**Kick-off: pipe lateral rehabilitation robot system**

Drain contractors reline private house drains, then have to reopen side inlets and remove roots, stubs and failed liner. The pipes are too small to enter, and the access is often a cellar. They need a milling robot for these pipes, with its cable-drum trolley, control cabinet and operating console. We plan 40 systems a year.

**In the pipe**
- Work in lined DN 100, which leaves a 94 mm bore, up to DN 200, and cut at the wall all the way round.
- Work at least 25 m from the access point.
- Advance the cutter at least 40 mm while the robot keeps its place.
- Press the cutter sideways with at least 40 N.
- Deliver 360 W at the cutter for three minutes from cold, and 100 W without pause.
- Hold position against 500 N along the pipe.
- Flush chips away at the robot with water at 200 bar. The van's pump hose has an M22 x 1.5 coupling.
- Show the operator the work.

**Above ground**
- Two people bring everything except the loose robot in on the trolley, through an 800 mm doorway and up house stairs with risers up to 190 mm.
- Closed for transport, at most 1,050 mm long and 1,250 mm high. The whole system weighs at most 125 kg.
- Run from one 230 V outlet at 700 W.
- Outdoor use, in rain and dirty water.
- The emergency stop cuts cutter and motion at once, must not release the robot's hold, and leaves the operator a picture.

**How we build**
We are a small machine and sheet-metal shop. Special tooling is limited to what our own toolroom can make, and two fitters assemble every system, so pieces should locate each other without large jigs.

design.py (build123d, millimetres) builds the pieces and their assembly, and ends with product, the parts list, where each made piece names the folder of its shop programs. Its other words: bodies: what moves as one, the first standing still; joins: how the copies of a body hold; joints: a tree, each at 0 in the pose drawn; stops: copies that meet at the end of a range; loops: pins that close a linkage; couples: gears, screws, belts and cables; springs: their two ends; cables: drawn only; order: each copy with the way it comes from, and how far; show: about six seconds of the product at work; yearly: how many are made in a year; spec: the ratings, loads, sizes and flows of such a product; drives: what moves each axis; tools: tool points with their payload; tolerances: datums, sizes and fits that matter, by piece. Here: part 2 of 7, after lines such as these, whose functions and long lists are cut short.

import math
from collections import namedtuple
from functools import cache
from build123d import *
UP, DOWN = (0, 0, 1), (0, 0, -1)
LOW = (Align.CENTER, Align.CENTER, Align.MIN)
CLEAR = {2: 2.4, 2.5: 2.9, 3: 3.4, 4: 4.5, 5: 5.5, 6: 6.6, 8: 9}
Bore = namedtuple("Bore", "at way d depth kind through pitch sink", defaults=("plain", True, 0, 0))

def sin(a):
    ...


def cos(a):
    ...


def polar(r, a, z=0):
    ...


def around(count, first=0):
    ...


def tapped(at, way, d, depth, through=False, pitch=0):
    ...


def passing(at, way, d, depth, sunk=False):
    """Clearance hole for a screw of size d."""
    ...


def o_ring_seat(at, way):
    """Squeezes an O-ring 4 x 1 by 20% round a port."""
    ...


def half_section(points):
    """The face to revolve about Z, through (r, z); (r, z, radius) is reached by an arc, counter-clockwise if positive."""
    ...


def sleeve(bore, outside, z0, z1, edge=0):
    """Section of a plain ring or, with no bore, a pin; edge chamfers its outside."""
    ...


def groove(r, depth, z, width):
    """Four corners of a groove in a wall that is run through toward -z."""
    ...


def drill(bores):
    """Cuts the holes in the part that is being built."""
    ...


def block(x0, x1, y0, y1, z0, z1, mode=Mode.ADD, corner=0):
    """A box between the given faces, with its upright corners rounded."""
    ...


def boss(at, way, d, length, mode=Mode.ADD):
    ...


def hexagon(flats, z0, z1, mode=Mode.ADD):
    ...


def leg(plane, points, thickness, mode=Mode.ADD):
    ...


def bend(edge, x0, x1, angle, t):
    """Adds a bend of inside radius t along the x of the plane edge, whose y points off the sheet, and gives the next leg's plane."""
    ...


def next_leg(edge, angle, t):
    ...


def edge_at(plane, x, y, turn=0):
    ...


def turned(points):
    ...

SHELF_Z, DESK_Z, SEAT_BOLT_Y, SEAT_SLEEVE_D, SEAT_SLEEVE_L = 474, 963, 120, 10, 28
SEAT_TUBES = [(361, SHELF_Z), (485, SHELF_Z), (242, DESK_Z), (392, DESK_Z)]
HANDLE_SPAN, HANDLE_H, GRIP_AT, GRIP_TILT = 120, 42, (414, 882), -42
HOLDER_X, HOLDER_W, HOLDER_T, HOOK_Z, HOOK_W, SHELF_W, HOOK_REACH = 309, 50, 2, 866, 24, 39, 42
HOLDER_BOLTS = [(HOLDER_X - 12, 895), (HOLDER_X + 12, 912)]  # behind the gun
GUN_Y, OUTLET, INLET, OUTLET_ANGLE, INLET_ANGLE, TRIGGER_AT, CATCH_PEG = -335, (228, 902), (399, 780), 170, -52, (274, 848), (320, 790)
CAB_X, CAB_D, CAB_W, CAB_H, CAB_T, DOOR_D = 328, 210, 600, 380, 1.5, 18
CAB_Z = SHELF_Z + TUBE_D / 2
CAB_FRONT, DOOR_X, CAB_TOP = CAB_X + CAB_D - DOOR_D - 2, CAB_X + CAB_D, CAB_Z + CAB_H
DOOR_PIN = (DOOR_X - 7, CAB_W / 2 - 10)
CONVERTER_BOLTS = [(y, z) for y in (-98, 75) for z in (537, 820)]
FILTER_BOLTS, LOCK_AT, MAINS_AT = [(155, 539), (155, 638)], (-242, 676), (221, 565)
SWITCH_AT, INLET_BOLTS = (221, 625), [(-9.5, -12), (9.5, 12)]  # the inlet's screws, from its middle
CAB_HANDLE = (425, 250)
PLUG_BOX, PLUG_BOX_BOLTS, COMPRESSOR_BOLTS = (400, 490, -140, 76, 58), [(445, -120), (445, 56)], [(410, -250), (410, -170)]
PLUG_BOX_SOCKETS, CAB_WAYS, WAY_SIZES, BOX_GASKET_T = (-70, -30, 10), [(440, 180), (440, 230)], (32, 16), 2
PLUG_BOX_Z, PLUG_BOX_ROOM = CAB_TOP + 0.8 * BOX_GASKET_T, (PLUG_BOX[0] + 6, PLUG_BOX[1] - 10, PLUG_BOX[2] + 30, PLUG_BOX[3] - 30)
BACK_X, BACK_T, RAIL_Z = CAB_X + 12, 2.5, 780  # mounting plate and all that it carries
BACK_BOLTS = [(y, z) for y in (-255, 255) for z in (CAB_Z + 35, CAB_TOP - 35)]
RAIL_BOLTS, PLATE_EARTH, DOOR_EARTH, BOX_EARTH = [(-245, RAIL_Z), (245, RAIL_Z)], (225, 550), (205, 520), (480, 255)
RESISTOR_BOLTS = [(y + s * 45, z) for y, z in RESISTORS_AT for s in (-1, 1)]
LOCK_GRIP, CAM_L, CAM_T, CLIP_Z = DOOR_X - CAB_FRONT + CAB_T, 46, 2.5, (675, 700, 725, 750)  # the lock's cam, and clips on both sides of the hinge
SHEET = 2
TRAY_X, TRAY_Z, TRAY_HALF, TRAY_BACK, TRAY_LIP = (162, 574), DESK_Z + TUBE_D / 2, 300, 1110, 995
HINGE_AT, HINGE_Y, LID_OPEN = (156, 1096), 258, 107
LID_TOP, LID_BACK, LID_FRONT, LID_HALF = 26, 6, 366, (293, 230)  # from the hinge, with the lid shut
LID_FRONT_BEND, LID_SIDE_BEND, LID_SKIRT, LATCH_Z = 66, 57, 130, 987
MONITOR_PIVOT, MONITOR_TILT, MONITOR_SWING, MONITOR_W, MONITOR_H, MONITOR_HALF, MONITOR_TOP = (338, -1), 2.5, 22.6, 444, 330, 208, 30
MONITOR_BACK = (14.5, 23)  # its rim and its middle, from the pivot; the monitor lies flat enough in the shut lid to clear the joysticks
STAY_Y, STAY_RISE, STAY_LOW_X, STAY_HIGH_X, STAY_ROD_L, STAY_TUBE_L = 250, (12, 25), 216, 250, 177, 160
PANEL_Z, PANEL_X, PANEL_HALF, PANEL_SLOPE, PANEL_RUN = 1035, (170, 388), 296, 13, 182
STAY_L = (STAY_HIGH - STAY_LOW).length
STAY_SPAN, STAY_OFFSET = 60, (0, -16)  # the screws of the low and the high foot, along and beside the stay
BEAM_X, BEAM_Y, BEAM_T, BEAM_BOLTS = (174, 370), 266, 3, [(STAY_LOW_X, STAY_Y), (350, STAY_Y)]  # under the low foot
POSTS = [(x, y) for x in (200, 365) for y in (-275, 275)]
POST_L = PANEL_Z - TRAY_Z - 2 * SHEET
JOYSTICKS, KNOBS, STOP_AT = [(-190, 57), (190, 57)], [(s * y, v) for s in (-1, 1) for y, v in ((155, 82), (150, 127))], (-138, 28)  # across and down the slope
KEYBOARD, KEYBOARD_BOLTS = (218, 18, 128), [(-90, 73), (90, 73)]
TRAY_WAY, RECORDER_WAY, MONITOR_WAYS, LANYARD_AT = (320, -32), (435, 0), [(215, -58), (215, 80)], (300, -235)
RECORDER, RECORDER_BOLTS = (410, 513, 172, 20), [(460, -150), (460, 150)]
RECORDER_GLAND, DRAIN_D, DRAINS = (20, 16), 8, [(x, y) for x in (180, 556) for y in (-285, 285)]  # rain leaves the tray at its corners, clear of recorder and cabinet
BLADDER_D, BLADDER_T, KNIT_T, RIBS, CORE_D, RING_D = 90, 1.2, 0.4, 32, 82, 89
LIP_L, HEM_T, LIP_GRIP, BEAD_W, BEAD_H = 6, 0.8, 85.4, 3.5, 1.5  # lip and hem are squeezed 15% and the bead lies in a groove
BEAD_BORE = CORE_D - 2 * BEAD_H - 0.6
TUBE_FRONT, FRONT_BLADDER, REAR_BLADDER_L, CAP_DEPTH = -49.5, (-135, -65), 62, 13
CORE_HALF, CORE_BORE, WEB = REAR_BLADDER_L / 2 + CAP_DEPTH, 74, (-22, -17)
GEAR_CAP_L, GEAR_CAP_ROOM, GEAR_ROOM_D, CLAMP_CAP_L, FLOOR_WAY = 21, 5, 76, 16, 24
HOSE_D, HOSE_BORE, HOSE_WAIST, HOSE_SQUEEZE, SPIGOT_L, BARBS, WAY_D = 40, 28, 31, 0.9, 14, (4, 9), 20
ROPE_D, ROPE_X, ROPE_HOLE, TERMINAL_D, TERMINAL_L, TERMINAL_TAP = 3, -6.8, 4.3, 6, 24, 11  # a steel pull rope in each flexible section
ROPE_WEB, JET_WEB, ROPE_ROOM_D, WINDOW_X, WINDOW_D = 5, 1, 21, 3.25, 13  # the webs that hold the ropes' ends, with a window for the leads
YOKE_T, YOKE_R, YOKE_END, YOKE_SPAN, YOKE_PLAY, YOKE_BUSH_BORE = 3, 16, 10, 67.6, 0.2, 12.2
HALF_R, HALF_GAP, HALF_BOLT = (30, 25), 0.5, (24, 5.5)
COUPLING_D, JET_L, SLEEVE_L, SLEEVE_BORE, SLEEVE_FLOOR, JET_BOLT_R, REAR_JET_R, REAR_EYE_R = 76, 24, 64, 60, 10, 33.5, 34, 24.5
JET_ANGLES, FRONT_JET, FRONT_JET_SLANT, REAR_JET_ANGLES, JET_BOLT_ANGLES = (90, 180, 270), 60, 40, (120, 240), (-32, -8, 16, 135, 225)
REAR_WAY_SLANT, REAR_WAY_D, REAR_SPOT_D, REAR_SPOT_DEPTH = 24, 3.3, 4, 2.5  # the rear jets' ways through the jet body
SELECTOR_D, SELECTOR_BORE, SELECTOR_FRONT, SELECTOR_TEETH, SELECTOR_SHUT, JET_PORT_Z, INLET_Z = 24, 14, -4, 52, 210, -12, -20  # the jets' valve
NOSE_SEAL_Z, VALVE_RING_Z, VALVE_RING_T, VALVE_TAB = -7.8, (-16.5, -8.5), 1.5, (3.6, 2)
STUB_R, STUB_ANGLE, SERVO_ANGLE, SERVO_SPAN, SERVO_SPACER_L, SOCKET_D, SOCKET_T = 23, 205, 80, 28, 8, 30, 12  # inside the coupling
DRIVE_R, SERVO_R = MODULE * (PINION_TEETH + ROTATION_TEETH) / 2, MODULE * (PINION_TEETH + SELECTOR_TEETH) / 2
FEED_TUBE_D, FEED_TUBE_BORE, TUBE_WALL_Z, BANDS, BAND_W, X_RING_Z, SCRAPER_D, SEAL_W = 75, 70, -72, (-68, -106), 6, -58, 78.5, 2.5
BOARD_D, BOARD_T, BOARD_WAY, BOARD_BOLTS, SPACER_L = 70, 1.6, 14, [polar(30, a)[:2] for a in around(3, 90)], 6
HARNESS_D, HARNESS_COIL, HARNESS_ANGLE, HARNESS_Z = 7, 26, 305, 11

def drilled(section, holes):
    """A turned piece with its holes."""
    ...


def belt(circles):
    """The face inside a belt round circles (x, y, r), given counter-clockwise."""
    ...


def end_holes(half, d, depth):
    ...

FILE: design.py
HOLDER_HOLES = [passing((x - HOLDER_X, z, HOLDER_T), DOWN, 5, HOLDER_T) for x, z in HOLDER_BOLTS]


# ---------------------------------------------------------------- water gun, drawn as it hangs
def make_gun_body():
    with BuildPart() as p:
        leg(Plane.XY.offset(-15), [(226, 917), (338, 938, 22), (360, 900, 20), (345, 872, 10), (226, 883)], 30)
        fillet(p.edges().filter_by(lambda e: abs(e.center().Z) > 14.9 and e.center().X > 227), 6)
        grip = Plane((329, 892, 0), x_dir=(0, 0, 1), z_dir=(cos(-57), sin(-57), 0))
        loft([grip.offset(s) * Face(Wire(Edge.make_ellipse(a, b))) for s, a, b in ((0, 13.5, 21), (45, 14.5, 20), (92, 14, 18), (112, 17, 25), (135, 13, 18))])
        for z in (-16, 13):
            leg(Plane.XY.offset(z), [(240, 911, 3), (306, 922, 5), (316, 902, 5), (304, 884, 5), (240, 891, 3)], 3, Mode.SUBTRACT)
        leg(Plane.XY.offset(-7), [(227, 886), (231, 846, 20), (318, 730, 16), (366, 766, 20), (382, 792), (322, 884)], 14)
        leg(Plane.XY.offset(-7), [(248, 840, 8), (262, 850, 4), (318, 848, 3), (364, 786, 4), (360, 770, 8), (320, 738, 8)], 14, Mode.SUBTRACT)
        block(HOLDER_X - HOLDER_W / 2 - 2, HOLDER_X - HOLDER_W / 2 + SHELF_W + 1, HOOK_Z - 14, HOOK_Z, -16, 16, Mode.SUBTRACT)
        boss((243, 866, -7), UP, 14, 14, Mode.SUBTRACT)
        boss((*TRIGGER_AT, -7), UP, 14, 14)
        boss((*TRIGGER_AT, -4.2), UP, 19, 8.4, Mode.SUBTRACT)
        boss((*TRIGGER_AT, -5), UP, 5, 10)
        boss((*OUTLET, 0), polar(-1, OUTLET_ANGLE), 28, 8)
        boss((*OUTLET, 0), polar(-1, OUTLET_ANGLE), 16.66, 12, Mode.SUBTRACT)  # G 3/8
        boss((*INLET, 0), polar(1, INLET_ANGLE), 46, 14, Mode.SUBTRACT)
        boss((*OUTLET, 0), polar(1, OUTLET_ANGLE), 46, 12, Mode.SUBTRACT)
    return p.part


def make_gun_trigger():
    with BuildPart() as p:
        leg(Plane.XY.offset(-4), [(272, 846), (294, 843, 12), (312, 812), (327, 760, 6), (319, 749, 2), (314, 752, 2), (299, 812), (288, 833, 6), (270, 840)], 8)
        boss((*TRIGGER_AT, -4), UP, 13, 8)
        boss((*TRIGGER_AT, -4), UP, 5.1, 8, Mode.SUBTRACT)
        boss((*CATCH_PEG, 0), (-1, 0, 0), 3, 7, Mode.SUBTRACT)
    return p.part


def make_gun_catch():
    with BuildPart() as p:
        leg(Plane.XY.offset(-4), [(312, 812), (325.5, 765.2), (333, 767), (319, 815)], 8)
        boss((*CATCH_PEG, 0), (-1, 0, 0), 3, 7)
    return p.part


def make_gun_coupler():
    with BuildPart() as p:
        revolve(half_section([(5, -10), (8.33, -10), (8.33, 0), (20, 0), (22, 3), (22, 10), (19, 13), (20, 22), (14, 46), (5, 46)]), Axis.Z)
        for a in around(8):
            boss(polar(22, a, 15), polar(-0.2, a, 1), 6, 32, Mode.SUBTRACT)
    return p.part


def make_nipple(length):
    """Ends in M22 x 1.5."""
    with BuildPart() as p:
        revolve(half_section([(5, 0), (9, 0), (9, length - 4), (11, length - 4), (11, length + 14), (5, length + 14)]), Axis.Z)
        hexagon(24, length - 12, length - 4)
        if length > 30:
            hexagon(22, 3, 22)
        boss((0, 0, 0), UP, 10, length, Mode.SUBTRACT)
    return p.part


def make_hose_nut():
    with BuildPart() as p:
        revolve(half_section([(11, 0), (16, 0), (18, 2), (18, 24), (16, 26), (6, 26), (6, 14), (11, 14)]), Axis.Z)
        for a in around(12):
            boss(polar(19, a), UP, 5, 26, Mode.SUBTRACT)
    return p.part


def make_hose_ferrule():
    return turned([(4, 14), (6, 14), (6, 26), (8, 26), (9.5, 30), (9.5, 60), (8.5, 60), (8.5, 32), (4, 32)])


def make_fitting(thread, flats, body, bore, length, shank=8):
    """A threaded fitting: the thread points to -z."""
    with BuildPart() as p:
        boss((0, 0, -shank), UP, thread, shank + 1)
        hexagon(flats, 0, min(flats / 2.5, length))
        boss((0, 0, 0), UP, body, length)
        if bore:
            boss((0, 0, -shank), UP, bore, shank + length, Mode.SUBTRACT)
    return p.part


def make_air_barb():
    with BuildPart() as p:
        revolve(half_section([(2.5, -10), (5, -10), (5, 0), (7, 0), (7, 20), *[q for z in (22, 28, 34) for q in ((4, z), (5.2, z + 0.5))], (4, 40), (2.5, 40)]), Axis.Z)
        hexagon(17, 0, 14)
        boss((0, 0, 0), UP, 5, 14, Mode.SUBTRACT)
    return p.part


def make_handle():
    with BuildPart() as p:
        with BuildLine(Plane.XZ) as path:
            FilletPolyline((-HANDLE_SPAN / 2, 0), (-HANDLE_SPAN / 2, 8), (18 - HANDLE_SPAN / 2, HANDLE_H - 8), (HANDLE_SPAN / 2 - 18, HANDLE_H - 8), (HANDLE_SPAN / 2, 8),
                           (HANDLE_SPAN / 2, 0), radius=14)
        with BuildSketch():
            with Locations((-HANDLE_SPAN / 2, 0)):
                Ellipse(8, 10)
        sweep(path=path.line)
        drill([Bore((s * HANDLE_SPAN / 2, 0, 0), UP, 6, 11, "flat", False) for s in (-1, 1)])
    return p.part


# ================================================================ cabinet, drawn in its place
def earth_stud(point, way):
    """A welded M5 stud on a bare collar."""
    boss(point, way, 10, 3)
    boss(point, way, 5, 10)


def make_enclosure():
    half, t = CAB_W / 2, CAB_T
    with BuildPart() as p:
        block(CAB_X, CAB_FRONT, -half, half, CAB_Z, CAB_TOP)
        block(CAB_X + t, CAB_FRONT - t, t - half, half - t, CAB_Z + t, CAB_TOP - t, Mode.SUBTRACT)
        block(CAB_FRONT - t, CAB_FRONT, 18 - half, half - 18, CAB_Z + 12, CAB_TOP - 12, Mode.SUBTRACT)
        for y, z in BACK_BOLTS:
            boss((CAB_X + t, y, z), (1, 0, 0), 14, BACK_X - CAB_X - t)
        drill([Bore((BACK_X, y, z), (-1, 0, 0), 6, 10, "flat", False) for y, z in BACK_BOLTS])
        for x, _ in SEAT_TUBES[:2]:
            for y in (-SEAT_BOLT_Y, SEAT_BOLT_Y):
                boss((x, y, CAB_Z + t), UP, 14, 6)
                boss((x, y, CAB_Z), UP, 6, 8, Mode.SUBTRACT)
        earth_stud((*BOX_EARTH, CAB_Z + t), UP)
        for z in (CAB_Z + 40, CAB_TOP - 60):
            block(CAB_FRONT, DOOR_PIN[0], DOOR_PIN[1] - 4, DOOR_PIN[1] + 4, z, z + 20)
            boss((*DOOR_PIN, z), UP, 8, 20)
            boss((*DOOR_PIN, z), UP, 4, 30)
        drill([passing((CAB_HANDLE[0] + a * HANDLE_SPAN / 2, b * CAB_HANDLE[1], CAB_TOP), DOWN, 6, t) for a in (-1, 1) for b in (-1, 1)])
        drill([passing((*q, CAB_TOP), DOWN, 5, t) for q in PLUG_BOX_BOLTS] + [passing((*q, CAB_Z), UP, 5, t) for q in COMPRESSOR_BOLTS])
        drill([Bore((445, -32, CAB_TOP), DOWN, 60, t), *[Bore((*q, CAB_Z), UP, d, t) for q, d in zip(CAB_WAYS, WAY_SIZES)]])
    return p.part


def make_cabinet_door():
    half, t, (low, high) = CAB_W / 2 - 3, CAB_T, (CAB_Z + 3, CAB_TOP - 3)
    with BuildPart() as p:
        leg(Plane.XY.offset(low), [(DOOR_X - DOOR_D, -half), (DOOR_X, -half, 3), (DOOR_X, half, 3), (DOOR_X - 11, half), (DOOR_X - DOOR_D, half - 14)], high - low)
        block(DOOR_X - DOOR_D, DOOR_X - t, t - half, half - t, low + t, high - t, Mode.SUBTRACT)
        for z in (CAB_Z + 40, CAB_TOP - 60):
            block(DOOR_X - DOOR_D, DOOR_X + 1, DOOR_PIN[1] + 1, half, z - 12, z + 20, Mode.SUBTRACT)
            boss((*DOOR_PIN, z + 20), UP, 12, 10)
            boss((*DOOR_PIN, z + 20), UP, 4.1, 10, Mode.SUBTRACT)
        earth_stud((DOOR_X - t, *DOOR_EARTH), (-1, 0, 0))
        drill([passing((DOOR_X, *q), (-1, 0, 0), 4, t) for q in CONVERTER_BOLTS + FILTER_BOLTS] + [Bore((DOOR_X, *LOCK_AT), (-1, 0, 0), 20, t)])
        drill([Bore((DOOR_X, *MAINS_AT), (-1, 0, 0), 24, t), Bore((DOOR_X, *SWITCH_AT), (-1, 0, 0), 22.4, t)])
        drill([Bore((DOOR_X, MAINS_AT[0] + y, MAINS_AT[1] + z), (-1, 0, 0), 3.4, t) for y, z in INLET_BOLTS])
    return p.part


def make_door_lock():
    with BuildPart() as p:
        block(-16, 16, -28, 28, 0, 8, corner=6)
        chamfer(p.edges().group_by(Axis.Z)[-1], 2)
        boss((0, 0, 0), DOWN, 20, 16)
        boss((0, 0, 8), DOWN, 15, 6, Mode.SUBTRACT)
        boss((0, 0, 8), DOWN, 10.1, 24, Mode.SUBTRACT)
    return p.part


CAM_TAP = tapped((0, 0, 0.1 - LOCK_GRIP - CAM_T), UP, 5, 8)


def make_lock_insert():
    with BuildPart() as p:
        revolve(half_section([(0, -LOCK_GRIP), (5, -LOCK_GRIP), (5, 2), (7, 2), (7, 3), (0, 3)]), Axis.Z)
        block(-2, 2, -5, 5, 3, 7)
        block(-3.5, 3.5, -3.5, 3.5, CAM_TAP.at[2], -LOCK_GRIP)
        drill([CAM_TAP._replace(kind="flat")])
    return p.part


def make_lock_cam():
    """Turns behind the enclosure's rim."""
    with BuildPart() as p:
        block(-CAM_L, 9.5, -9.5, 9.5, -LOCK_GRIP - CAM_T, -LOCK_GRIP, corner=5)
        block(-3.55, 3.55, -3.55, 3.55, -LOCK_GRIP - CAM_T, -LOCK_GRIP, Mode.SUBTRACT)
    return p.part


def make_cable_clip():
    with BuildPart() as p:
        block(-10, 10, -10, 10, 0, 3.5)
        boss((-2.5, 0, 8), (1, 0, 0), 10.5, 5)
        boss((-2.5, 0, 8), (1, 0, 0), 8, 5, Mode.SUBTRACT)
    return p.part


def make_mains_inlet():
    """Locks its watertight plug; drawn with the sealing lid shut."""
    with BuildPart() as p:
        block(-13, 13, -15.5, 15.5, 0, 3, corner=2)
        boss((0, 0, 0), DOWN, 23.4, 28)
        boss((0, 0, 3), UP, 24, 6)
        drill([passing((*q, 3), DOWN, 3, 3) for q in INLET_BOLTS])
    return p.part


def make_unit(x0, x1, y0, y1, z0, z1, holes):
    """A boxed device with tapped holes."""
    with BuildPart() as p:
        block(x0, x1, y0, y1, z0, z1, corner=3)
        drill([b._replace(kind="flat") for b in holes])
    return p.part


CONVERTER_TAPS = [tapped((DOOR_X - CAB_T, *q), (-1, 0, 0), 4, 10) for q in CONVERTER_BOLTS]
FILTER_TAPS = [tapped((DOOR_X - CAB_T, *q), (-1, 0, 0), 4, 10) for q in FILTER_BOLTS]
PLUG_BOX_TAPS = [tapped((*q, PLUG_BOX_Z), UP, 5, 10) for q in PLUG_BOX_BOLTS]
BOX_SOCKET_TAPS = ([tapped((PLUG_BOX[0], y, CAB_TOP + 32), (1, 0, 0), 16, 6, True, 1.5) for y in PLUG_BOX_SOCKETS]
                   + [tapped((PLUG_BOX[0] + 22, PLUG_BOX[3], CAB_TOP + 32), (0, -1, 0), 16, 30, True, 1.5)])
COMPRESSOR_TAPS = [tapped((*q, CAB_Z + CAB_T), UP, 5, 10) for q in COMPRESSOR_BOLTS]
RECORDER_TAPS = [tapped((*q, TRAY_Z), DOWN, 4, 8) for q in RECORDER_BOLTS]
RECORDER_ENTRY = tapped((*RECORDER_WAY, TRAY_Z), DOWN, RECORDER_GLAND[0], 11, pitch=1.5)  # its gland seals on the tray's floor and stands clear of the wet


def make_plug_box():
    x0, x1, y0, y1, h = PLUG_BOX
    with BuildPart() as p:
        leg(Plane.XZ.offset(-y1), [(x0, PLUG_BOX_Z), (x1, PLUG_BOX_Z), (x1, CAB_TOP + h - 9), (x1 - 9, CAB_TOP + h), (x0, CAB_TOP + h)], y1 - y0)
        block(*PLUG_BOX_ROOM, CAB_TOP, CAB_TOP + h - 4, Mode.SUBTRACT)
        for y in (y0 + 50, y1 - 80):
            block(x0 + 5, x0 + 40, y - 30, y + 30, CAB_TOP + h, CAB_TOP + h + 7, corner=6)
        drill([b._replace(kind="flat") for b in PLUG_BOX_TAPS] + BOX_SOCKET_TAPS)
    return p.part


def make_plug_box_gasket():
    """Seals the roof's cable way and both screws; it is squeezed by 20%."""
    with BuildPart() as p:
        block(*PLUG_BOX[:4], 0, BOX_GASKET_T, corner=2)
        block(*PLUG_BOX_ROOM, 0, BOX_GASKET_T, Mode.SUBTRACT, 2)
        drill([passing((*q, 0), UP, 5, BOX_GASKET_T) for q in PLUG_BOX_BOLTS])
    return p.part


def make_drum_plug():
    """Under the cabinet, on its socket."""
    return turned([(16, 0), (19, 0), (19, 14), (12, 18), (10, 40), (0, 40), (0, 7), (16, 7)])


def make_compressor():
    x, (y0, y1), z = COMPRESSOR_BOLTS[0][0], [q[1] for q in COMPRESSOR_BOLTS], CAB_Z + CAB_T
    with BuildPart() as p:
        block(x - 40, x + 40, y0 - 15, y1 + 15, z, z + 20, corner=5)
        boss((x, y0 - 20, z + 52), (0, 1, 0), 80, 130)
        block(x - 30, x + 30, y0 - 15, y0 + 40, z + 60, z + 135, corner=8)
        drill([b._replace(kind="flat") for b in COMPRESSOR_TAPS])
    return p.part


PLATE_NUTS = [Bore((*q, BACK_T), DOWN, 5.4, BACK_T) for q in RAIL_BOLTS + [PLATE_EARTH] + RESISTOR_BOLTS]


def make_mounting_plate():
    with BuildPart() as p:
        block(-270, 270, CAB_Z + 20, CAB_TOP - 20, 0, BACK_T, corner=6)
        drill([passing((*q, BACK_T), DOWN, 6, BACK_T) for q in BACK_BOLTS] + PLATE_NUTS)
    return p.part


def make_din_rail():
    """EN 60715, 35 x 7.5."""
    with BuildPart() as p:
        half = [(13.5, 0), (13.5, 6.5), (17.5, 6.5), (17.5, 7.5), (12.5, 7.5), (12.5, 1)]
        leg(Plane.YZ.offset(-255), half + [(-y, z) for y, z in half[::-1]], 510)
        drill([passing((y, 0, 1), DOWN, 4, 1) for y, _ in RAIL_BOLTS])
    return p.part


def make_brake_resistor():
    """Stands on two feet."""
    with BuildPart() as p:
        block(-50, 50, -14, 14, 0, 3, corner=2)
        block(-40, 40, -14, 14, 0, 20, corner=2)
        drill([passing((s * 45, 0, 3), DOWN, 4, 3) for s in (-1, 1)])
    return p.part


def make_rail_device(width, height, depth):
    with BuildPart() as p:
        block(-width / 2, width / 2, -height / 2, height / 2, 4, depth - 15)
        block(-width / 2, width / 2, -height / 4, height / 4, depth - 15, depth)
        leg(Plane.YZ.offset(-width / 2), [(-17, 4), (17, 4), (17, 6.5), (17.5, 6.5), (17.5, 7.5), (-17.5, 7.5), (-17.5, 6.5), (-17, 6.5)], width, Mode.SUBTRACT)
    return p.part


# ================================================================ console
HINGE_WALL_BOLTS = [(y + s * 13, HINGE_AT[1] - 18) for y in (-HINGE_Y, HINGE_Y) for s in (-1, 1)]
HINGE_LID_BOLTS = [(35, y + s * 11) for y in (-HINGE_Y, HINGE_Y) for s in (-1, 1)]
PIVOT_LID_BOLTS = [(MONITOR_PIVOT[0] + x, s * (MONITOR_HALF + 7)) for s in (-1, 1) for x in (-30, -16)]
STAY_LID_BOLTS = [(STAY_HIGH_X + s * STAY_SPAN / 2, STAY_Y + STAY_OFFSET[1]) for s in (-1, 1)]
STAY_PANEL_BOLTS = [(STAY_LOW_X + s * STAY_SPAN / 2, STAY_Y + STAY_OFFSET[0]) for s in (-1, 1)]
DESK_BOLTS = [(x, y) for x, _ in SEAT_TUBES[2:] for y in (-SEAT_BOLT_Y, SEAT_BOLT_Y)]


KEEPER_SEAT = Bore((TRAY_X[1], 0, LATCH_Z), (-1, 0, 0), 7, SHEET, "reamed")


def make_console_tray():
    """Its four corner seams are TIG welded before the powder coat; they are drawn open, as folded."""
    t = SHEET
    x0, x1, half, start = TRAY_X[0] + 2 * t, TRAY_X[1] - 2 * t, TRAY_HALF - 2 * t, TRAY_Z + 2 * t
    floor, tall, short = Plane.XY.offset(TRAY_Z), TRAY_BACK - start, TRAY_LIP - start
    with BuildPart() as p:
        leg(floor, [(x0, -half), (x1, -half), (x1, half), (x0, half)], t)
        notch = HINGE_AT[1] - 7 - start
        rim = [q for y in (HINGE_Y, -HINGE_Y) for q in ((y + 7, tall), (y + 7, notch), (y - 7, notch), (y - 7, tall))]
        leg(bend(edge_at(floor, x0, 0, 90), 1 - half, half - 1, 90, t),
            [(1 - half, 0), (half - 1, 0), (half + 1.5, 3), (half + 1.5, tall), *rim, (-half - 1.5, tall), (-half - 1.5, 3)], t)
        leg(bend(edge_at(floor, x1, 0, -90), 1 - half, half - 1, 90, t),
            [(1 - half, 0), (half - 1, 0), (half + 1.5, 3), (half + 1.5, short), (-half - 1.5, short), (-half - 1.5, 3)], t)
        for s in (-1, 1):
            wall = bend(edge_at(floor, 0, s * half, 90 - s * 90), *sorted((s * (x0 + 1), s * (x1 - 1))), 90, t)
            leg(wall, [(s * x, v) for x, v in ((x0 + 1, 0), (x1 - 1, 0), (x1 + 1.5, 3), (x1 + 1.5, short), (x0 - 1.5, tall), (x0 - 1.5, 3))], t)
        drill([passing((*q, TRAY_Z), UP, 4, t) for q in POSTS + RECORDER_BOLTS] + [Bore((*q, TRAY_Z), UP, 8.7, t) for q in DESK_BOLTS])
        drill([Bore((*TRAY_WAY, TRAY_Z), UP, WAY_SIZES[0], t), Bore((*RECORDER_WAY, TRAY_Z), UP, RECORDER_GLAND[0] + 0.4, t), KEEPER_SEAT])
        drill([Bore((*q, TRAY_Z), UP, DRAIN_D, t) for q in DRAINS])
        drill([passing((TRAY_X[0], *q), (1, 0, 0), 4, t) for q in HINGE_WALL_BOLTS] + [passing((*q, TRAY_Z), UP, 5, t) for q in BEAM_BOLTS])
    return p.part


LID_PLANE = Plane.XY.offset(LID_TOP - SHEET)
LID_FRONT_EDGE = edge_at(LID_PLANE, LID_FRONT, 0, -90)
LID_SKIRT_PLANE = next_leg(LID_FRONT_EDGE, -LID_FRONT_BEND, SHEET)
LID_TAB_PLANE = next_leg(edge_at(LID_SKIRT_PLANE, 0, LID_SKIRT), LID_FRONT_BEND - 90, SHEET)
LATCH_DROP, LID_HANDLE_DROP = LID_TAB_PLANE.origin.Z + HINGE_AT[1] - LATCH_Z, 95
LATCH_SEAT = Bore(LID_TAB_PLANE.from_local_coords((0, LATCH_DROP, SHEET)), (-1, 0, 0), 9, SHEET, "reamed")


def make_console_lid():
    """Drawn shut, about its hinge. Its two front seams are TIG welded before the powder coat; they are drawn open, as folded."""
    t, (wide, narrow) = SHEET, LID_HALF
    taper, run = math.degrees(math.atan2(wide - narrow, LID_FRONT - LID_BACK)), math.hypot(wide - narrow, LID_FRONT - LID_BACK)
    with BuildPart() as p:
        leg(LID_PLANE, [(LID_BACK, -wide), (LID_FRONT, -narrow), (LID_FRONT, narrow), (LID_BACK, wide)], t)
        for s in (-1, 1):
            cheek = bend(edge_at(LID_PLANE, LID_BACK, s * wide, 90 - s * (90 + taper)), *sorted((0, s * (run - 1))), -LID_SIDE_BEND, t)
            seam = [cheek.intersect(Axis(LID_SKIRT_PLANE.from_local_coords((0, v)), (0, 1, 0))) for v in (3, LID_SKIRT)]
            ends = [cheek.to_local_coords(q) for q in seam]
            leg(cheek, [(0, 0), (s * (run - 1), 0), *[(q.X - s * 0.4, q.Y) for q in ends], (0, 8)], t)
        top, rim = [abs(q.Y) - 0.4 for q in seam]
        bend(LID_FRONT_EDGE, 1 - narrow, narrow - 1, -LID_FRONT_BEND, t)
        leg(LID_SKIRT_PLANE, [(1 - narrow, 0), (narrow - 1, 0), (top, 3), (rim, LID_SKIRT), (-rim, LID_SKIRT), (-top, 3)], t)
        leg(bend(edge_at(LID_SKIRT_PLANE, 0, LID_SKIRT), -25, 25, LID_FRONT_BEND - 90, t), [(-25, 0), (25, 0), (25, 23, 3), (-25, 23, 3)], t)
        drill([LATCH_SEAT])
        drill([passing(LID_SKIRT_PLANE.from_local_coords((s * HANDLE_SPAN / 2, LID_HANDLE_DROP)), LID_SKIRT_PLANE.z_dir, 6, t) for s in (-1, 1)])
        drill([passing((*q, LID_TOP), DOWN, 4, t) for q in HINGE_LID_BOLTS + PIVOT_LID_BOLTS + STAY_LID_BOLTS])
    return p.part


PANEL_PLANE = Plane.XY.offset(PANEL_Z - SHEET)
PANEL_EDGE = edge_at(PANEL_PLANE, PANEL_X[1], 0, -90)
SLOPE = next_leg(PANEL_EDGE, -PANEL_SLOPE, SHEET)


def make_control_panel():
    t, half = SHEET, PANEL_HALF
    with BuildPart() as p:
        leg(PANEL_PLANE, [(PANEL_X[0], -half, 4), (PANEL_X[1], -half), (PANEL_X[1], half), (PANEL_X[0], half, 4)], t)
        leg(bend(PANEL_EDGE, -half, half, -PANEL_SLOPE, t), [(-half, 0), (half, 0), (half, PANEL_RUN), (-half, PANEL_RUN)], t)
        lip = bend(edge_at(SLOPE, 0, PANEL_RUN), -half, half, PANEL_SLOPE - 90, t)
        drop = lip.origin.Z - TRAY_Z - t
        leg(lip, [(-half, 0), (half, 0), (half, drop), (-half, drop)], t)
        with BuildSketch(SLOPE):
            with Locations(*[(-y, v) for y, v in JOYSTICKS + KNOBS + [STOP_AT]]):
                Circle(22.4 / 2)  # 22 mm control units
            with Locations(*KEYBOARD_BOLTS):
                Circle(CLEAR[4] / 2)
            with Locations((0, 50)):
                Circle(6)
            with Locations(*[(s * y, 135) for s in (-1, 1) for y in (258, 280)]):
                SlotOverall(70, 12, rotation=90)
        extrude(amount=t, mode=Mode.SUBTRACT)
        drill([passing((*q, PANEL_Z), DOWN, 4, t) for q in POSTS + STAY_PANEL_BOLTS + [LANYARD_AT]] + [Bore((*q, PANEL_Z), DOWN, WAY_SIZES[1], t) for q in MONITOR_WAYS])
    return p.part


PANEL_POST, PANEL_POST_HOLES = sleeve(0, 12, -POST_L / 2, POST_L / 2, 0.5), end_holes(POST_L / 2, 4, 9)


def make_panel_post():
    return drilled(PANEL_POST, PANEL_POST_HOLES)


def make_video_recorder():
    """An extruded case between two end caps."""
    x0, x1, half, h = RECORDER
    with BuildPart() as p:
        add(make_unit(x0, x1, -half, half, TRAY_Z - h, TRAY_Z, RECORDER_TAPS + [RECORDER_ENTRY]))
        for s in (-1, 1):
            with BuildSketch(Plane(((x0 + x1) / 2, s * (half - 14), TRAY_Z - h / 2), x_dir=(1, 0, 0), z_dir=(0, s, 0))):
                Rectangle(x1 - x0, h)
                Rectangle(x1 - x0 - 2, h - 2, mode=Mode.SUBTRACT)
            extrude(amount=1, mode=Mode.SUBTRACT)
    return p.part


def make_hinge_leaf():
    wall = TRAY_X[0] + SHEET - HINGE_AT[0]
    with BuildPart() as p:
        block(wall, wall + 5, -20, 20, -28, 12, corner=1)
        leg(Plane.XZ.offset(-6), [(-5, -5, 4.9), (wall, -5), (wall, 5), (-5, 5, 4.9)], 12)
        boss((0, -20, 0), (0, 1, 0), 5, 40)
        drill([Bore((wall, s * 13, -18), (1, 0, 0), 4, 5) for s in (-1, 1)])
    return p.part


def make_hinge_arm():
    top = LID_TOP - SHEET
    with BuildPart() as p:
        leg(Plane.XZ.offset(-20), [(-5, -5, 4.9), (5, -5, 4.9), (5, 5), (1, 10), (1, top - 4.5, 2), (48, top - 4.5), (48, top), (-5, top, 4)], 40)
        block(-6, 6, -6.2, 6.2, -6, 9, Mode.SUBTRACT)
        boss((0, -20, 0), (0, 1, 0), 5.1, 40, Mode.SUBTRACT)
        drill([Bore((35, s * 11, top), DOWN, 4, 4.5) for s in (-1, 1)])
    return p.part

def make_monitor():
    """Open-frame monitor about its pivot; the screen looks to -z."""
    top, bottom = MONITOR_TOP, MONITOR_TOP - MONITOR_H
    with BuildPart() as p:
        block(bottom, top, -MONITOR_HALF, MONITOR_HALF, -15, MONITOR_BACK[0])
        block(bottom + 25, top - 70, -MONITOR_HALF, MONITOR_HALF, *MONITOR_BACK)
        block(bottom, top, -MONITOR_W / 2, MONITOR_W / 2, -14.5, -12.5)
        block(bottom + 16, top - 16, -188, 188, -15, -10, Mode.SUBTRACT)
        for s in (-1, 1):
            y = s * (MONITOR_W / 2 - 7)
            with BuildSketch(Plane.XY.offset(-15)):
                with Locations(*[(top - x, y) for x in (14, 112, 222, MONITOR_H - 14)]):
                    SlotOverall(12, 4.5)
                with Locations(*[(top - x + k, y) for x in (112, 222) for k in (-16, 16)]):
                    Circle(2.2)
            extrude(amount=3, mode=Mode.SUBTRACT)
            for x in MONITOR_STUDS:
                boss((top - x, y, -12.5), UP, 7, 4)
            drill([Bore((top - x, y, -14.5), UP, 4, 6) for x in MONITOR_STUDS] + [Bore((0, s * MONITOR_HALF, 0), (0, -s, 0), 8, 12, "flat", False)])
        drill([Bore((LEVER_X, -MONITOR_HALF, 2), (0, 1, 0), 6, 12, "flat", False)])
    return p.part


MONITOR_STUDS, LEVER_X = (42, MONITOR_H / 2, MONITOR_H - 42), -180


def make_monitor_glass():
    with BuildPart() as p:
        block(MONITOR_TOP + 17.5 - MONITOR_H, MONITOR_TOP - 17.5, -186.5, 186.5, -12, -11)
    return p.part


def make_monitor_gasket():
    with BuildPart() as p:
        block(MONITOR_TOP + 16 - MONITOR_H, MONITOR_TOP - 16, -188, 188, -11, -9.5)
        block(MONITOR_TOP + 24 - MONITOR_H, MONITOR_TOP - 24, -180, 180, -11, -9.5, Mode.SUBTRACT)
    return p.part


def make_pivot_bracket():
    rise = LID_TOP - SHEET - MONITOR_PIVOT[1]
    with BuildPart() as p:
        leg(Plane.XZ.offset(-5.5), [(-8, -8, 7.9), (8, -8, 7.9), (8, rise), (-36, rise), (-36, rise - 6), (-8, rise - 6, 3)], 11)
        boss((0, -6, 0), (0, 1, 0), 8, 12, Mode.SUBTRACT)
        drill([Bore((x, 0, rise), DOWN, 4, 6) for x in (-30, -16)])
    return p.part


def make_pivot_stud():
    return turned([(0, -10), (4, -10), (4, 0), (6, 0), (6, 1.5), (4, 1.5), (4, 12.5), (6, 12.5), (6, 14), (0, 14)])


def make_clamp_lever():
    with BuildPart() as p:
        revolve(half_section([(0, -10), (3, -10), (3, 0), (9, 0), (9, 7), (5, 7), (5, 24), (0, 24)]), Axis.Z)
        leg(Plane.XY.offset(19), [(0, -4), (36, -3, 2.5), (36, 3, 2.5), (0, 4)], 5)
    return p.part


BEAM_WEB, BEAM_Z = Plane.XZ.offset(-BEAM_Y), (TRAY_Z + SHEET, PANEL_Z - SHEET)


def make_stay_beam():
    """A channel that takes the stay's pull through the panel down to the tray's floor."""
    t, (x0, x1), low, high = BEAM_T, BEAM_X, BEAM_Z[0] + 2 * BEAM_T, BEAM_Z[1] - 2 * BEAM_T
    with BuildPart() as p:
        leg(BEAM_WEB, [(x0, low), (x1, low), (x1, high), (x0, high)], t)
        for z, turn, a, b in ((high, 0, x0, x1), (low, 180, -x1, -x0)):
            leg(bend(edge_at(BEAM_WEB, 0, z, turn), a, b, 90, t), [(a, 0), (b, 0), (b, 20, 3), (a, 20, 3)], t)
        drill([passing((*q, BEAM_Z[1]), DOWN, 4, t) for q in STAY_PANEL_BOLTS])
        drill([Bore((*q, BEAM_Z[0]), UP, d, t) for holes, d in ((STAY_PANEL_BOLTS, 8), (BEAM_BOLTS, 6.4)) for q in holes])  # for the driver, and for clinch nuts
    return p.part


def stay_foot_taps(k):
    return [tapped((s * STAY_SPAN / 2, STAY_OFFSET[k], -STAY_RISE[k]), UP, 4, 5, True) for s in (-1, 1)]


def make_stay_foot(k):
    """The low (0) or the high (1) one, about the stay's eye; the foot stands at -z."""
    rise, y = STAY_RISE[k], STAY_OFFSET[k]
    with BuildPart() as p:
        block(-STAY_SPAN / 2 - 6, STAY_SPAN / 2 + 6, y - 7.2, y + 6, -rise, 5 - rise, corner=3)
        block(-10, 10, y - 7.2, -4.2, -rise, 5 - rise)
        leg(Plane.XZ.offset(4.2), [(-10, -rise), (10, -rise), (6, 6, 5), (-6, 6, 5)], 3)
        boss((0, -7.2, 0), (0, 1, 0), 6, 3, Mode.SUBTRACT)
        drill(stay_foot_taps(k))
    return p.part


def make_stay_pin():
    return turned([(0, -7.2), (3, -7.2), (3, 4.2), (4.5, 4.2), (4.5, 5.7), (0, 5.7)])


def stay_end(section):
    with BuildPart() as p:
        revolve(half_section(section), Axis.Z)
        boss((0, -4, 0), (0, 1, 0), 13, 8)
        boss((0, -4, 0), (0, 1, 0), 6.1, 8, Mode.SUBTRACT)
    return p.part


def make_stay_rod():
    return stay_end([(0, 4), (3, 4), (3, STAY_ROD_L - 6), (5.4, STAY_ROD_L - 6), (5.4, STAY_ROD_L), (0, STAY_ROD_L)])


def make_stay_tube():
    seal = STAY_L - STAY_ROD_L + 6
    return stay_end([(0, 4), (3.5, 4), (3.5, 14), (7, 16), (7, STAY_TUBE_L), (3.05, STAY_TUBE_L), (3.05, seal), (5.5, seal), (5.5, 17), (0, 17)])


def make_latch_body():
    return turned([(2.55, -SHEET), (4.52, -SHEET), (4.52, 0), (8, 0), (8, 5), (6, 6), (6, 14), (2.55, 14), (2.55, 12), (4.1, 12), (4.1, 3), (2.55, 3)])


def make_latch_knob():
    return turned([(0, -9), (2, -9), (2.5, -8), (2.5, 3), (4, 3), (4, 5), (2.5, 5), (2.5, 14), (7, 14), (8, 20), (12, 21), (12, 25), (9, 27), (0, 27)])


def make_latch_keeper():
    with BuildPart() as p:
        block(-11, 11, -8, 7, 0, 1.5, corner=2)
        boss((0, 0, 0), DOWN, 7.04, SHEET)
        boss((0, 0, 1.5), DOWN, 5.6, 4, Mode.SUBTRACT)
    return p.part


def control_unit(top):
    """A panel unit on an M22 x 1 neck."""
    return turned([(0, -22), (10, -22), (10, -10), (11, -10), (11, 0), *top])


def make_joystick():
    return control_unit([(19, 0), (19, 4), (15, 6), (15, 8), (11, 10), (11, 12), (6, 16), (5, 20), (6, 22), (9.5, 46), (0, 56, 10)])


def make_knob_base():
    return control_unit([(15, 0), (15, 7), (0, 7)])


def make_knob():
    with BuildPart() as p:
        revolve(half_section([(0, 7), (14, 7), (13, 11), (0, 12)]), Axis.Z)
        leg(Plane.XZ.offset(-4), [(-13, 9), (13, 9), (12, 23, 3), (-10, 21, 6)], 8)
    return p.part


def make_stop_button():
    return control_unit([(14, 0), (14, 6), (9, 7), (9, 12), (16, 14), (16, 21), (13, 24), (0, 25)])


def make_mains_switch():
    """In the cabinet's door."""
    return control_unit([(15, 0), (15, 6), (10, 8), (10, 20), (0, 20)])


KEYBOARD_TAPS = [tapped((*q, 0), UP, 4, 8) for q in KEYBOARD_BOLTS]


def make_keyboard():
    w, v0, v1 = KEYBOARD
    with BuildPart() as p:
        block(-w / 2, w / 2, v0, v1, 0, 15, corner=3)
        with Locations((0, (v0 + v1) / 2, 15)), GridLocations(17, 19, 12, 5):
            Box(13, 14, 3, align=LOW)
        drill([b._replace(kind="flat") for b in KEYBOARD_TAPS])
    return p.part


# ================================================================ robot: clamps, flexible sections and coupling
def bead_grooves(start, end):
    """For a bladder between these lengths, in a wall that is run through toward +z."""
    return [q for z in (start - LIP_L, end + LIP_L - BEAD_W) for q in groove(CORE_D / 2, -BEAD_H, z, BEAD_W)[::-1]]


def spigot(root):
    """A hose spigot with two grooves that the clamped hose bites into."""
    r = HOSE_BORE / 2
    return [(r, root), *[q for z in BARBS for q in groove(r, -0.6, root + z, 2)[::-1]], (r, root + SPIGOT_L - 1), (r - 1, root + SPIGOT_L), (WAY_D / 2, root + SPIGOT_L)]


SKIN_R = CORE_D / 2 + BLADDER_T


def pleats(length, side):
    pitch = (length - 1) / RIBS
    half, foot = pitch / 4 + side * KNIT_T / 2, SKIN_R + (1 + side) * KNIT_T / 2
    top, arc = (BLADDER_D / 2 - half, [half]) if side > 0 else (BLADDER_D / 2 - KNIT_T, [])
    middles = [(k - (RIBS - 1) / 2) * pitch for k in range(RIBS)]
    return [(r, side * z, *rest) for m in middles for r, z, *rest in ((foot, m - half), (top, m - half), (top, m + half, *arc), (foot, m + half))]


def bladder_section(length):
    """Drawn empty. It only holds the air: in DN 200 it is stretched to 2.4 times its girth and 3 times its length, which takes 0.3 bar. Its bead is stretched 0.3 into the groove."""
    tip = length / 2 + LIP_L
    end = [(CORE_D / 2, tip - BEAD_W), (BEAD_BORE / 2, tip - BEAD_W), (BEAD_BORE / 2, tip), (SKIN_R, tip)]
    return [(r, -z) for r, z in end] + end[::-1]


def make_front_bladder():
    return turned(bladder_section(FRONT_BLADDER[1] - FRONT_BLADDER[0]))


def make_rear_bladder():
    return turned(bladder_section(REAR_BLADDER_L))


def make_bladder_sleeve(length):
    """Aramid cords along an elastic knit, gathered in deep folds and bonded to the bladder's lips; it bears the 1.5 bar and the rubbing.

    Unfolded, the cords are 189 (rear) and 194 (front) long from hem to hem, and lie on the wall of DN 200 in a band 30 wide: 2.8 kN of pressure, and 850 N of hold on a wet wall.
    """
    half = length / 2
    hem = [(SKIN_R, half + LIP_L), (SKIN_R + HEM_T, half + LIP_L), (SKIN_R + HEM_T, half), (SKIN_R + KNIT_T, half)]
    return turned([*[(r, -z) for r, z in hem], *pleats(length, 1), *hem[::-1], *pleats(length, -1)])


# From the face that bottoms on the core, past an M82 x 1 thread and the grip on the lip, to the rounded rim that the bladder folds over
CAP_MOUTH = [(CORE_D / 2 + 0.3, CAP_DEPTH), (CORE_D / 2 + 0.3, CAP_DEPTH - 2), (CORE_D / 2, CAP_DEPTH - 2), (CORE_D / 2, LIP_L), (LIP_GRIP / 2, LIP_L), (LIP_GRIP / 2, 1),
             (LIP_GRIP / 2 + 0.6, 0), (RING_D / 2 - 0.8, 0), (RING_D / 2, 0.8, 0.8)]
CAP_HOLE_Z = LIP_L + 2.5


def cap_section(length, back_r, cavity):
    """A cap that pinches a bladder's lip and carries a hose spigot; its mouth is at z = 0."""
    return [*CAP_MOUTH, (RING_D / 2, CAP_DEPTH - 0.5), (back_r, length), *spigot(length), *cavity]


def rope_web(z):
    """Shuts a spigot's bore; the head of the rope's screw lies at z."""
    return [(WAY_D / 2, z + ROPE_WEB), (0, z + ROPE_WEB), (0, z)]


def rope_holes(z):
    return [Bore((ROPE_X, 0, z), UP, ROPE_HOLE, ROPE_WEB), Bore((WINDOW_X, 0, z), UP, WINDOW_D, ROPE_WEB, sink=WINDOW_D + 1)]


GEAR_WEB = CAP_DEPTH + GEAR_CAP_ROOM
GEAR_CAP = cap_section(GEAR_CAP_L, 39, [*rope_web(GEAR_WEB), (GEAR_ROOM_D / 2, GEAR_WEB), (GEAR_ROOM_D / 2, CAP_DEPTH)])
CLAMP_CAP = cap_section(CLAMP_CAP_L, 37, [(WAY_D / 2, CAP_DEPTH)])
CAP_HOLES = [Bore(polar(RING_D / 2, a, CAP_HOLE_Z), polar(-1, a), 3, 1.8, through=False) for a in around(8, 15)]  # blind, for a hook spanner


def make_gear_cap():
    return drilled(GEAR_CAP, CAP_HOLES + rope_holes(GEAR_WEB))


def make_clamp_cap():
    return drilled(CLAMP_CAP, CAP_HOLES)


def make_rope_yoke():
    """Holds a pull rope behind a clamp cap. Its ends lie in the core, so that rope and leads stand still while the cap is screwed on."""
    with BuildPart() as p:
        extrude(belt([q for s in (-1, 1) for q in ((0, s * YOKE_SPAN / 2, YOKE_END / 2), (0, 0, YOKE_R))]), YOKE_T, dir=UP)
        for b in rope_holes(0):
            boss(b.at, UP, b.d, YOKE_T, Mode.SUBTRACT)
    return p.part


def make_rope_terminal():
    """Swaged on the rope, which breaks at 4.7 kN, nearly three times what both filled bladders hold; the hoses only seal and steer."""
    return drilled([(0, 0), (TERMINAL_D / 2, 0), (TERMINAL_D / 2, TERMINAL_L - 3), (ROPE_D / 2 + 0.5, TERMINAL_L), (0, TERMINAL_L)], [Bore((0, 0, 0), UP, 4, TERMINAL_TAP, "flat", False)])


RING_L, RING_BORE, NOTCH_R, NOTCH_HALF, NOTCH_ANGLES = TUBE_FRONT - FRONT_BLADDER[1], 76.8, 43.7, 11, around(6, 45)
FRONT_RING = [*CAP_MOUTH, (RING_D / 2, RING_L - 1), (RING_D / 2 - 1, RING_L), (RING_BORE / 2, RING_L), (RING_BORE / 2, CAP_DEPTH)]
LOCK_PAD = (2.4, 0.6)
RING_LOCKS = [tapped(polar(NOTCH_R, a, CAP_HOLE_Z), polar(-1, a), 3, NOTCH_R - CORE_D / 2 + 0.6, True) for a in NOTCH_ANGLES]

RING_PIN_HOLES = [Bore(polar(NOTCH_R, a + s * 7, CAP_HOLE_Z), polar(-1, a + s * 7), 2, 1, through=False) for a in NOTCH_ANGLES for s in (-1, 1)]  # blind, for a pin spanner


def make_front_ring():
    """A cap nut: it bottoms on the front body, traps the scraper and is locked by set screws at 0.15 N m, on nylon pads that spare the body's thread."""
    with BuildPart() as p:
        revolve(half_section(FRONT_RING), Axis.Z)
        for a in NOTCH_ANGLES:
            with BuildSketch():
                with Locations(Rot(0, 0, a)):
                    SlotArc(Edge.make_circle(NOTCH_R + 3, start_angle=-NOTCH_HALF, end_angle=NOTCH_HALF), 6)
            extrude(amount=RING_L, mode=Mode.SUBTRACT)
        drill(RING_LOCKS + RING_PIN_HOLES)
    return p.part


CORE_R, SLIDE_R = CORE_D / 2, FEED_TUBE_D / 2 + 0.15
CLAMP_CORE = [(CORE_BORE / 2, -CORE_HALF), (CORE_R - 0.7, -CORE_HALF), (CORE_R, 0.7 - CORE_HALF), *bead_grooves(-REAR_BLADDER_L / 2, REAR_BLADDER_L / 2), (CORE_R, CORE_HALF - 0.7),
              (CORE_R - 0.7, CORE_HALF), (CORE_BORE / 2, CORE_HALF),
              (CORE_BORE / 2, WEB[1]), (22, WEB[1]), (22, WEB[0]), (CORE_BORE / 2, WEB[0])]  # the web carries the board
CORE_AIR = tapped((-CORE_R, 0, 26), (1, 0, 0), 3, CORE_R - CORE_BORE / 2, True)
CORE_BOLTS = [tapped((*q, WEB[1]), DOWN, 3, WEB[1] - WEB[0], True) for q in BOARD_BOLTS]
CLAMP_CORE_HOLES = CORE_BOLTS + [CORE_AIR]


def yoke_seats(end):
    """In the core's front (1) or rear (-1) end."""
    return [Bore((0, s * YOKE_SPAN / 2, end * CORE_HALF), (0, 0, -end), YOKE_END + 2 * YOKE_PLAY, YOKE_T + YOKE_PLAY, "flat", False) for s in (-1, 1)]


def make_clamp_core():
    return drilled(CLAMP_CORE, CLAMP_CORE_HOLES + yoke_seats(1) + yoke_seats(-1))


def make_node_board():
    """CAN node with three motor bridges."""
    with BuildPart() as p:
        with BuildSketch():
            Circle(BOARD_D / 2)
            Circle(BOARD_WAY / 2, mode=Mode.SUBTRACT)
            with Locations(*BOARD_BOLTS):
                Circle(1.6, mode=Mode.SUBTRACT)
        extrude(amount=BOARD_T)
    return p.part


def make_harness_socket():
    """On the wall of the clamp's core; the harness is plugged in on its +y side."""
    with BuildPart() as p:
        block(HARNESS_COIL - 6, CORE_BORE / 2, -8, 8, HARNESS_Z - 7, HARNESS_Z + 7, corner=2)
        boss((0, 0, 0), UP, CORE_BORE - 0.04, 2 * HARNESS_Z, Mode.INTERSECT)
    return p.part


HOSE_CLAMP = [(HOSE_D / 2 - HOSE_SQUEEZE, 0), (HALF_R[0], 0), (HALF_R[0], 4), (HALF_R[1], SPIGOT_L), (HOSE_D / 2 + 0.4, SPIGOT_L), (HOSE_D / 2 - HOSE_SQUEEZE, SPIGOT_L - 1.5)]
HALF_SEAT, POCKET_END, POCKET_Z = 5, HALF_BOLT[0] - 3.1, (HALF_BOLT[1] - 3.1, HALF_BOLT[1] + 3.1)
HALF_POCKET = [(HALF_R[0] + 4, POCKET_Z[1]), (POCKET_END, POCKET_Z[1], 3), (POCKET_END, POCKET_Z[0], 3), (HALF_R[0] + 4, POCKET_Z[0])]  # for the screw's head
HALF_TAP = tapped((HALF_GAP, -HALF_BOLT[0], HALF_BOLT[1]), (1, 0, 0), 3, 9)
HOSE_CLAMP_HOLES = [passing((HALF_GAP, *HALF_BOLT), (1, 0, 0), 3, HALF_SEAT - HALF_GAP), HALF_TAP, Bore(HALF_TAP.at, HALF_TAP.way, 2.5, 20)]


def make_hose_clamp_half():
    with BuildPart() as p:
        revolve(half_section(HOSE_CLAMP), Axis.Z)
        split(bisect_by=Plane.YZ.offset(HALF_GAP))
        leg(Plane.YZ.offset(HALF_SEAT), HALF_POCKET, HALF_R[0], Mode.SUBTRACT)
        drill(HOSE_CLAMP_HOLES)
    return p.part


def flex_path(start, end):
    """The centre line of a flexible section between the tips of its two spigots."""
    a, b = Plane(start), Plane(end)
    return Edge.make_spline([a.origin + a.z_dir * SPIGOT_L, b.origin + b.z_dir * SPIGOT_L], [a.z_dir, -b.z_dir])


def flexible_section(start, end, waist, twist):
    """Fluted, braided hose from one spigot's root to the other's, as it lies."""
    path, skins, bores = flex_path(start, end), [], []
    for k in range(11):
        u = k / 10
        plane, r = Plane(path @ u, x_dir=UP, z_dir=path % u), (HOSE_D - 0.6 - (HOSE_D - waist) * sin(180 * u) ** 2) / 2
        lobes = [polar(r - 1.6 * (j % 2), a + twist * u) for j, a in enumerate(around(20))]
        skins.append(plane * Face(Wire(Edge.make_spline(lobes, periodic=True, parameters=list(range(21))))))
        bores.append(plane * Face(Wire.make_circle(WAY_D / 2)))
    with BuildPart() as p:
        loft(skins)
        loft(bores, mode=Mode.SUBTRACT)
        for place in (start, end):
            add(place * turned([(HOSE_BORE / 2, 0), (HOSE_D / 2, 0), (HOSE_D / 2, SPIGOT_L + 1), (WAY_D / 2 + 0.5, SPIGOT_L + 1), (WAY_D / 2 + 0.5, SPIGOT_L),
                                (HOSE_BORE / 2, SPIGOT_L)]))
    return p.part


COUPLING_R, PILOT_R, SELECTOR_R, JET_BACK = COUPLING_D / 2, SLEEVE_BORE / 2 - 0.05, SELECTOR_D / 2, -JET_L - 8
JET_BODY = [(SELECTOR_R + 0.6, JET_BACK), (PILOT_R - 0.7, JET_BACK), (PILOT_R, JET_BACK + 0.7), *groove(PILOT_R, -1.1, JET_BACK + 3, 2)[::-1], (PILOT_R, -JET_L),
            (COUPLING_R, -JET_L), (COUPLING_R, -1), (COUPLING_R - 1, 0), *spigot(0), *rope_web(JET_WEB), (ROPE_ROOM_D / 2, JET_WEB), (ROPE_ROOM_D / 2, SELECTOR_FRONT), (SELECTOR_R, SELECTOR_FRONT),
            *groove(SELECTOR_R, 1.2, NOSE_SEAL_Z, 2), (SELECTOR_R, JET_BACK + 1.5)]  # the front O-ring lies in the bore, so that none is pushed over a port


def radial_port(angle, z=JET_PORT_Z):
    """The mouth of a way that is drilled in to the selector; a nozzle or a plug closes it."""
    return tapped(polar(COUPLING_R, angle, z), polar(-1, angle), 5, 6.5)


def slanted(angle, start, end):
    """A way between two points (r, z) at this angle."""
    a, b = Vector(polar(start[0], angle, start[1])), Vector(polar(end[0], angle, end[1]))
    return Bore(tuple(a), tuple((b - a).normalized()), 3.3, (b - a).length, through=False)


SIDE_JETS, JET_PLUGS = [radial_port(a) for a in JET_ANGLES], [radial_port(a) for a in (FRONT_JET, *REAR_JET_ANGLES)] + [radial_port(STUB_ANGLE, INLET_Z)]
FRONT_WAY = slanted(FRONT_JET, (36, 2), (36 - (2 - JET_PORT_Z) * math.tan(math.radians(FRONT_JET_SLANT)), JET_PORT_Z))  # aims at the wall, short of the rear clamp
FRONT_SPOT = Bore(FRONT_WAY.at, FRONT_WAY.way, 6, 5.5, "flat", False)  # a square start for the slanted drill
FORWARD_JET = tapped(tuple(Vector(FRONT_SPOT.at) + Vector(FRONT_SPOT.way) * FRONT_SPOT.depth), FRONT_WAY.way, 5, 6)
JET_BOLTS = [passing(polar(JET_BOLT_R, a), DOWN, 3, JET_L) for a in JET_BOLT_ANGLES]
PORT_SEATS = [o_ring_seat(polar(REAR_JET_R, a, -JET_L), UP) for a in REAR_JET_ANGLES]


def rear_way(port, angle):
    """A spot face inside the port's O-ring, which gives the drill a square start, and the slanted way from its floor to behind the plug."""
    along = Vector(polar(-sin(REAR_WAY_SLANT), angle, cos(REAR_WAY_SLANT)))
    start = Vector(port.at) + Vector(port.way) * port.depth - along
    floor = start + along * REAR_SPOT_DEPTH
    return Bore(tuple(start), tuple(along), REAR_SPOT_D, REAR_SPOT_DEPTH, "flat", False), Bore(tuple(floor), tuple(along), REAR_WAY_D, (JET_PORT_Z - floor.Z) / along.Z, through=False)


REAR_SPOTS, REAR_WAYS = zip(*map(rear_way, PORT_SEATS, REAR_JET_ANGLES))
STUB_TAP = tapped(polar(STUB_R, STUB_ANGLE, JET_BACK), UP, 8, 8.5, pitch=1)
SERVO_TAPS = [tapped(tuple(Vector(SERVO_R, s * SERVO_SPAN / 2, JET_BACK).rotate(Axis.Z, SERVO_ANGLE)), UP, 3, 6) for s in (-1, 1)]
JET_ROPE_HOLES = [b._replace(sink=0) for b in rope_holes(JET_WEB)]
JET_BACK_HOLES = [*PORT_SEATS, *SERVO_TAPS, STUB_TAP, Bore(STUB_TAP.at, UP, 10, 0.8, "flat", False), Bore(STUB_TAP.at, UP, 5, INLET_Z + 1.5 - JET_BACK, through=False)]
WATERWAYS = (SIDE_JETS + JET_PLUGS + [Bore(b.at, b.way, 4 if b.at[2] == INLET_Z else 3, COUPLING_R - SELECTOR_R + 0.5) for b in SIDE_JETS + JET_PLUGS]
             + [FORWARD_JET, FRONT_WAY, *REAR_WAYS])


def make_jet_body():
    return drilled(JET_BODY, JET_BOLTS + JET_ROPE_HOLES + JET_BACK_HOLES + [FRONT_SPOT, *REAR_SPOTS] + WATERWAYS)


SERVO_Z = JET_BACK - SERVO_SPACER_L
SELECTOR_GEAR_Z, SELECTOR_SEAL, SELECTOR_SLOTS, SLOT_W, SLOT_DEPTH, SLOT_RUN, SELECTOR_FIT = SERVO_Z + 0.3, -27, around(3), 4, 2.5, 5.5, SELECTOR_R - 0.015
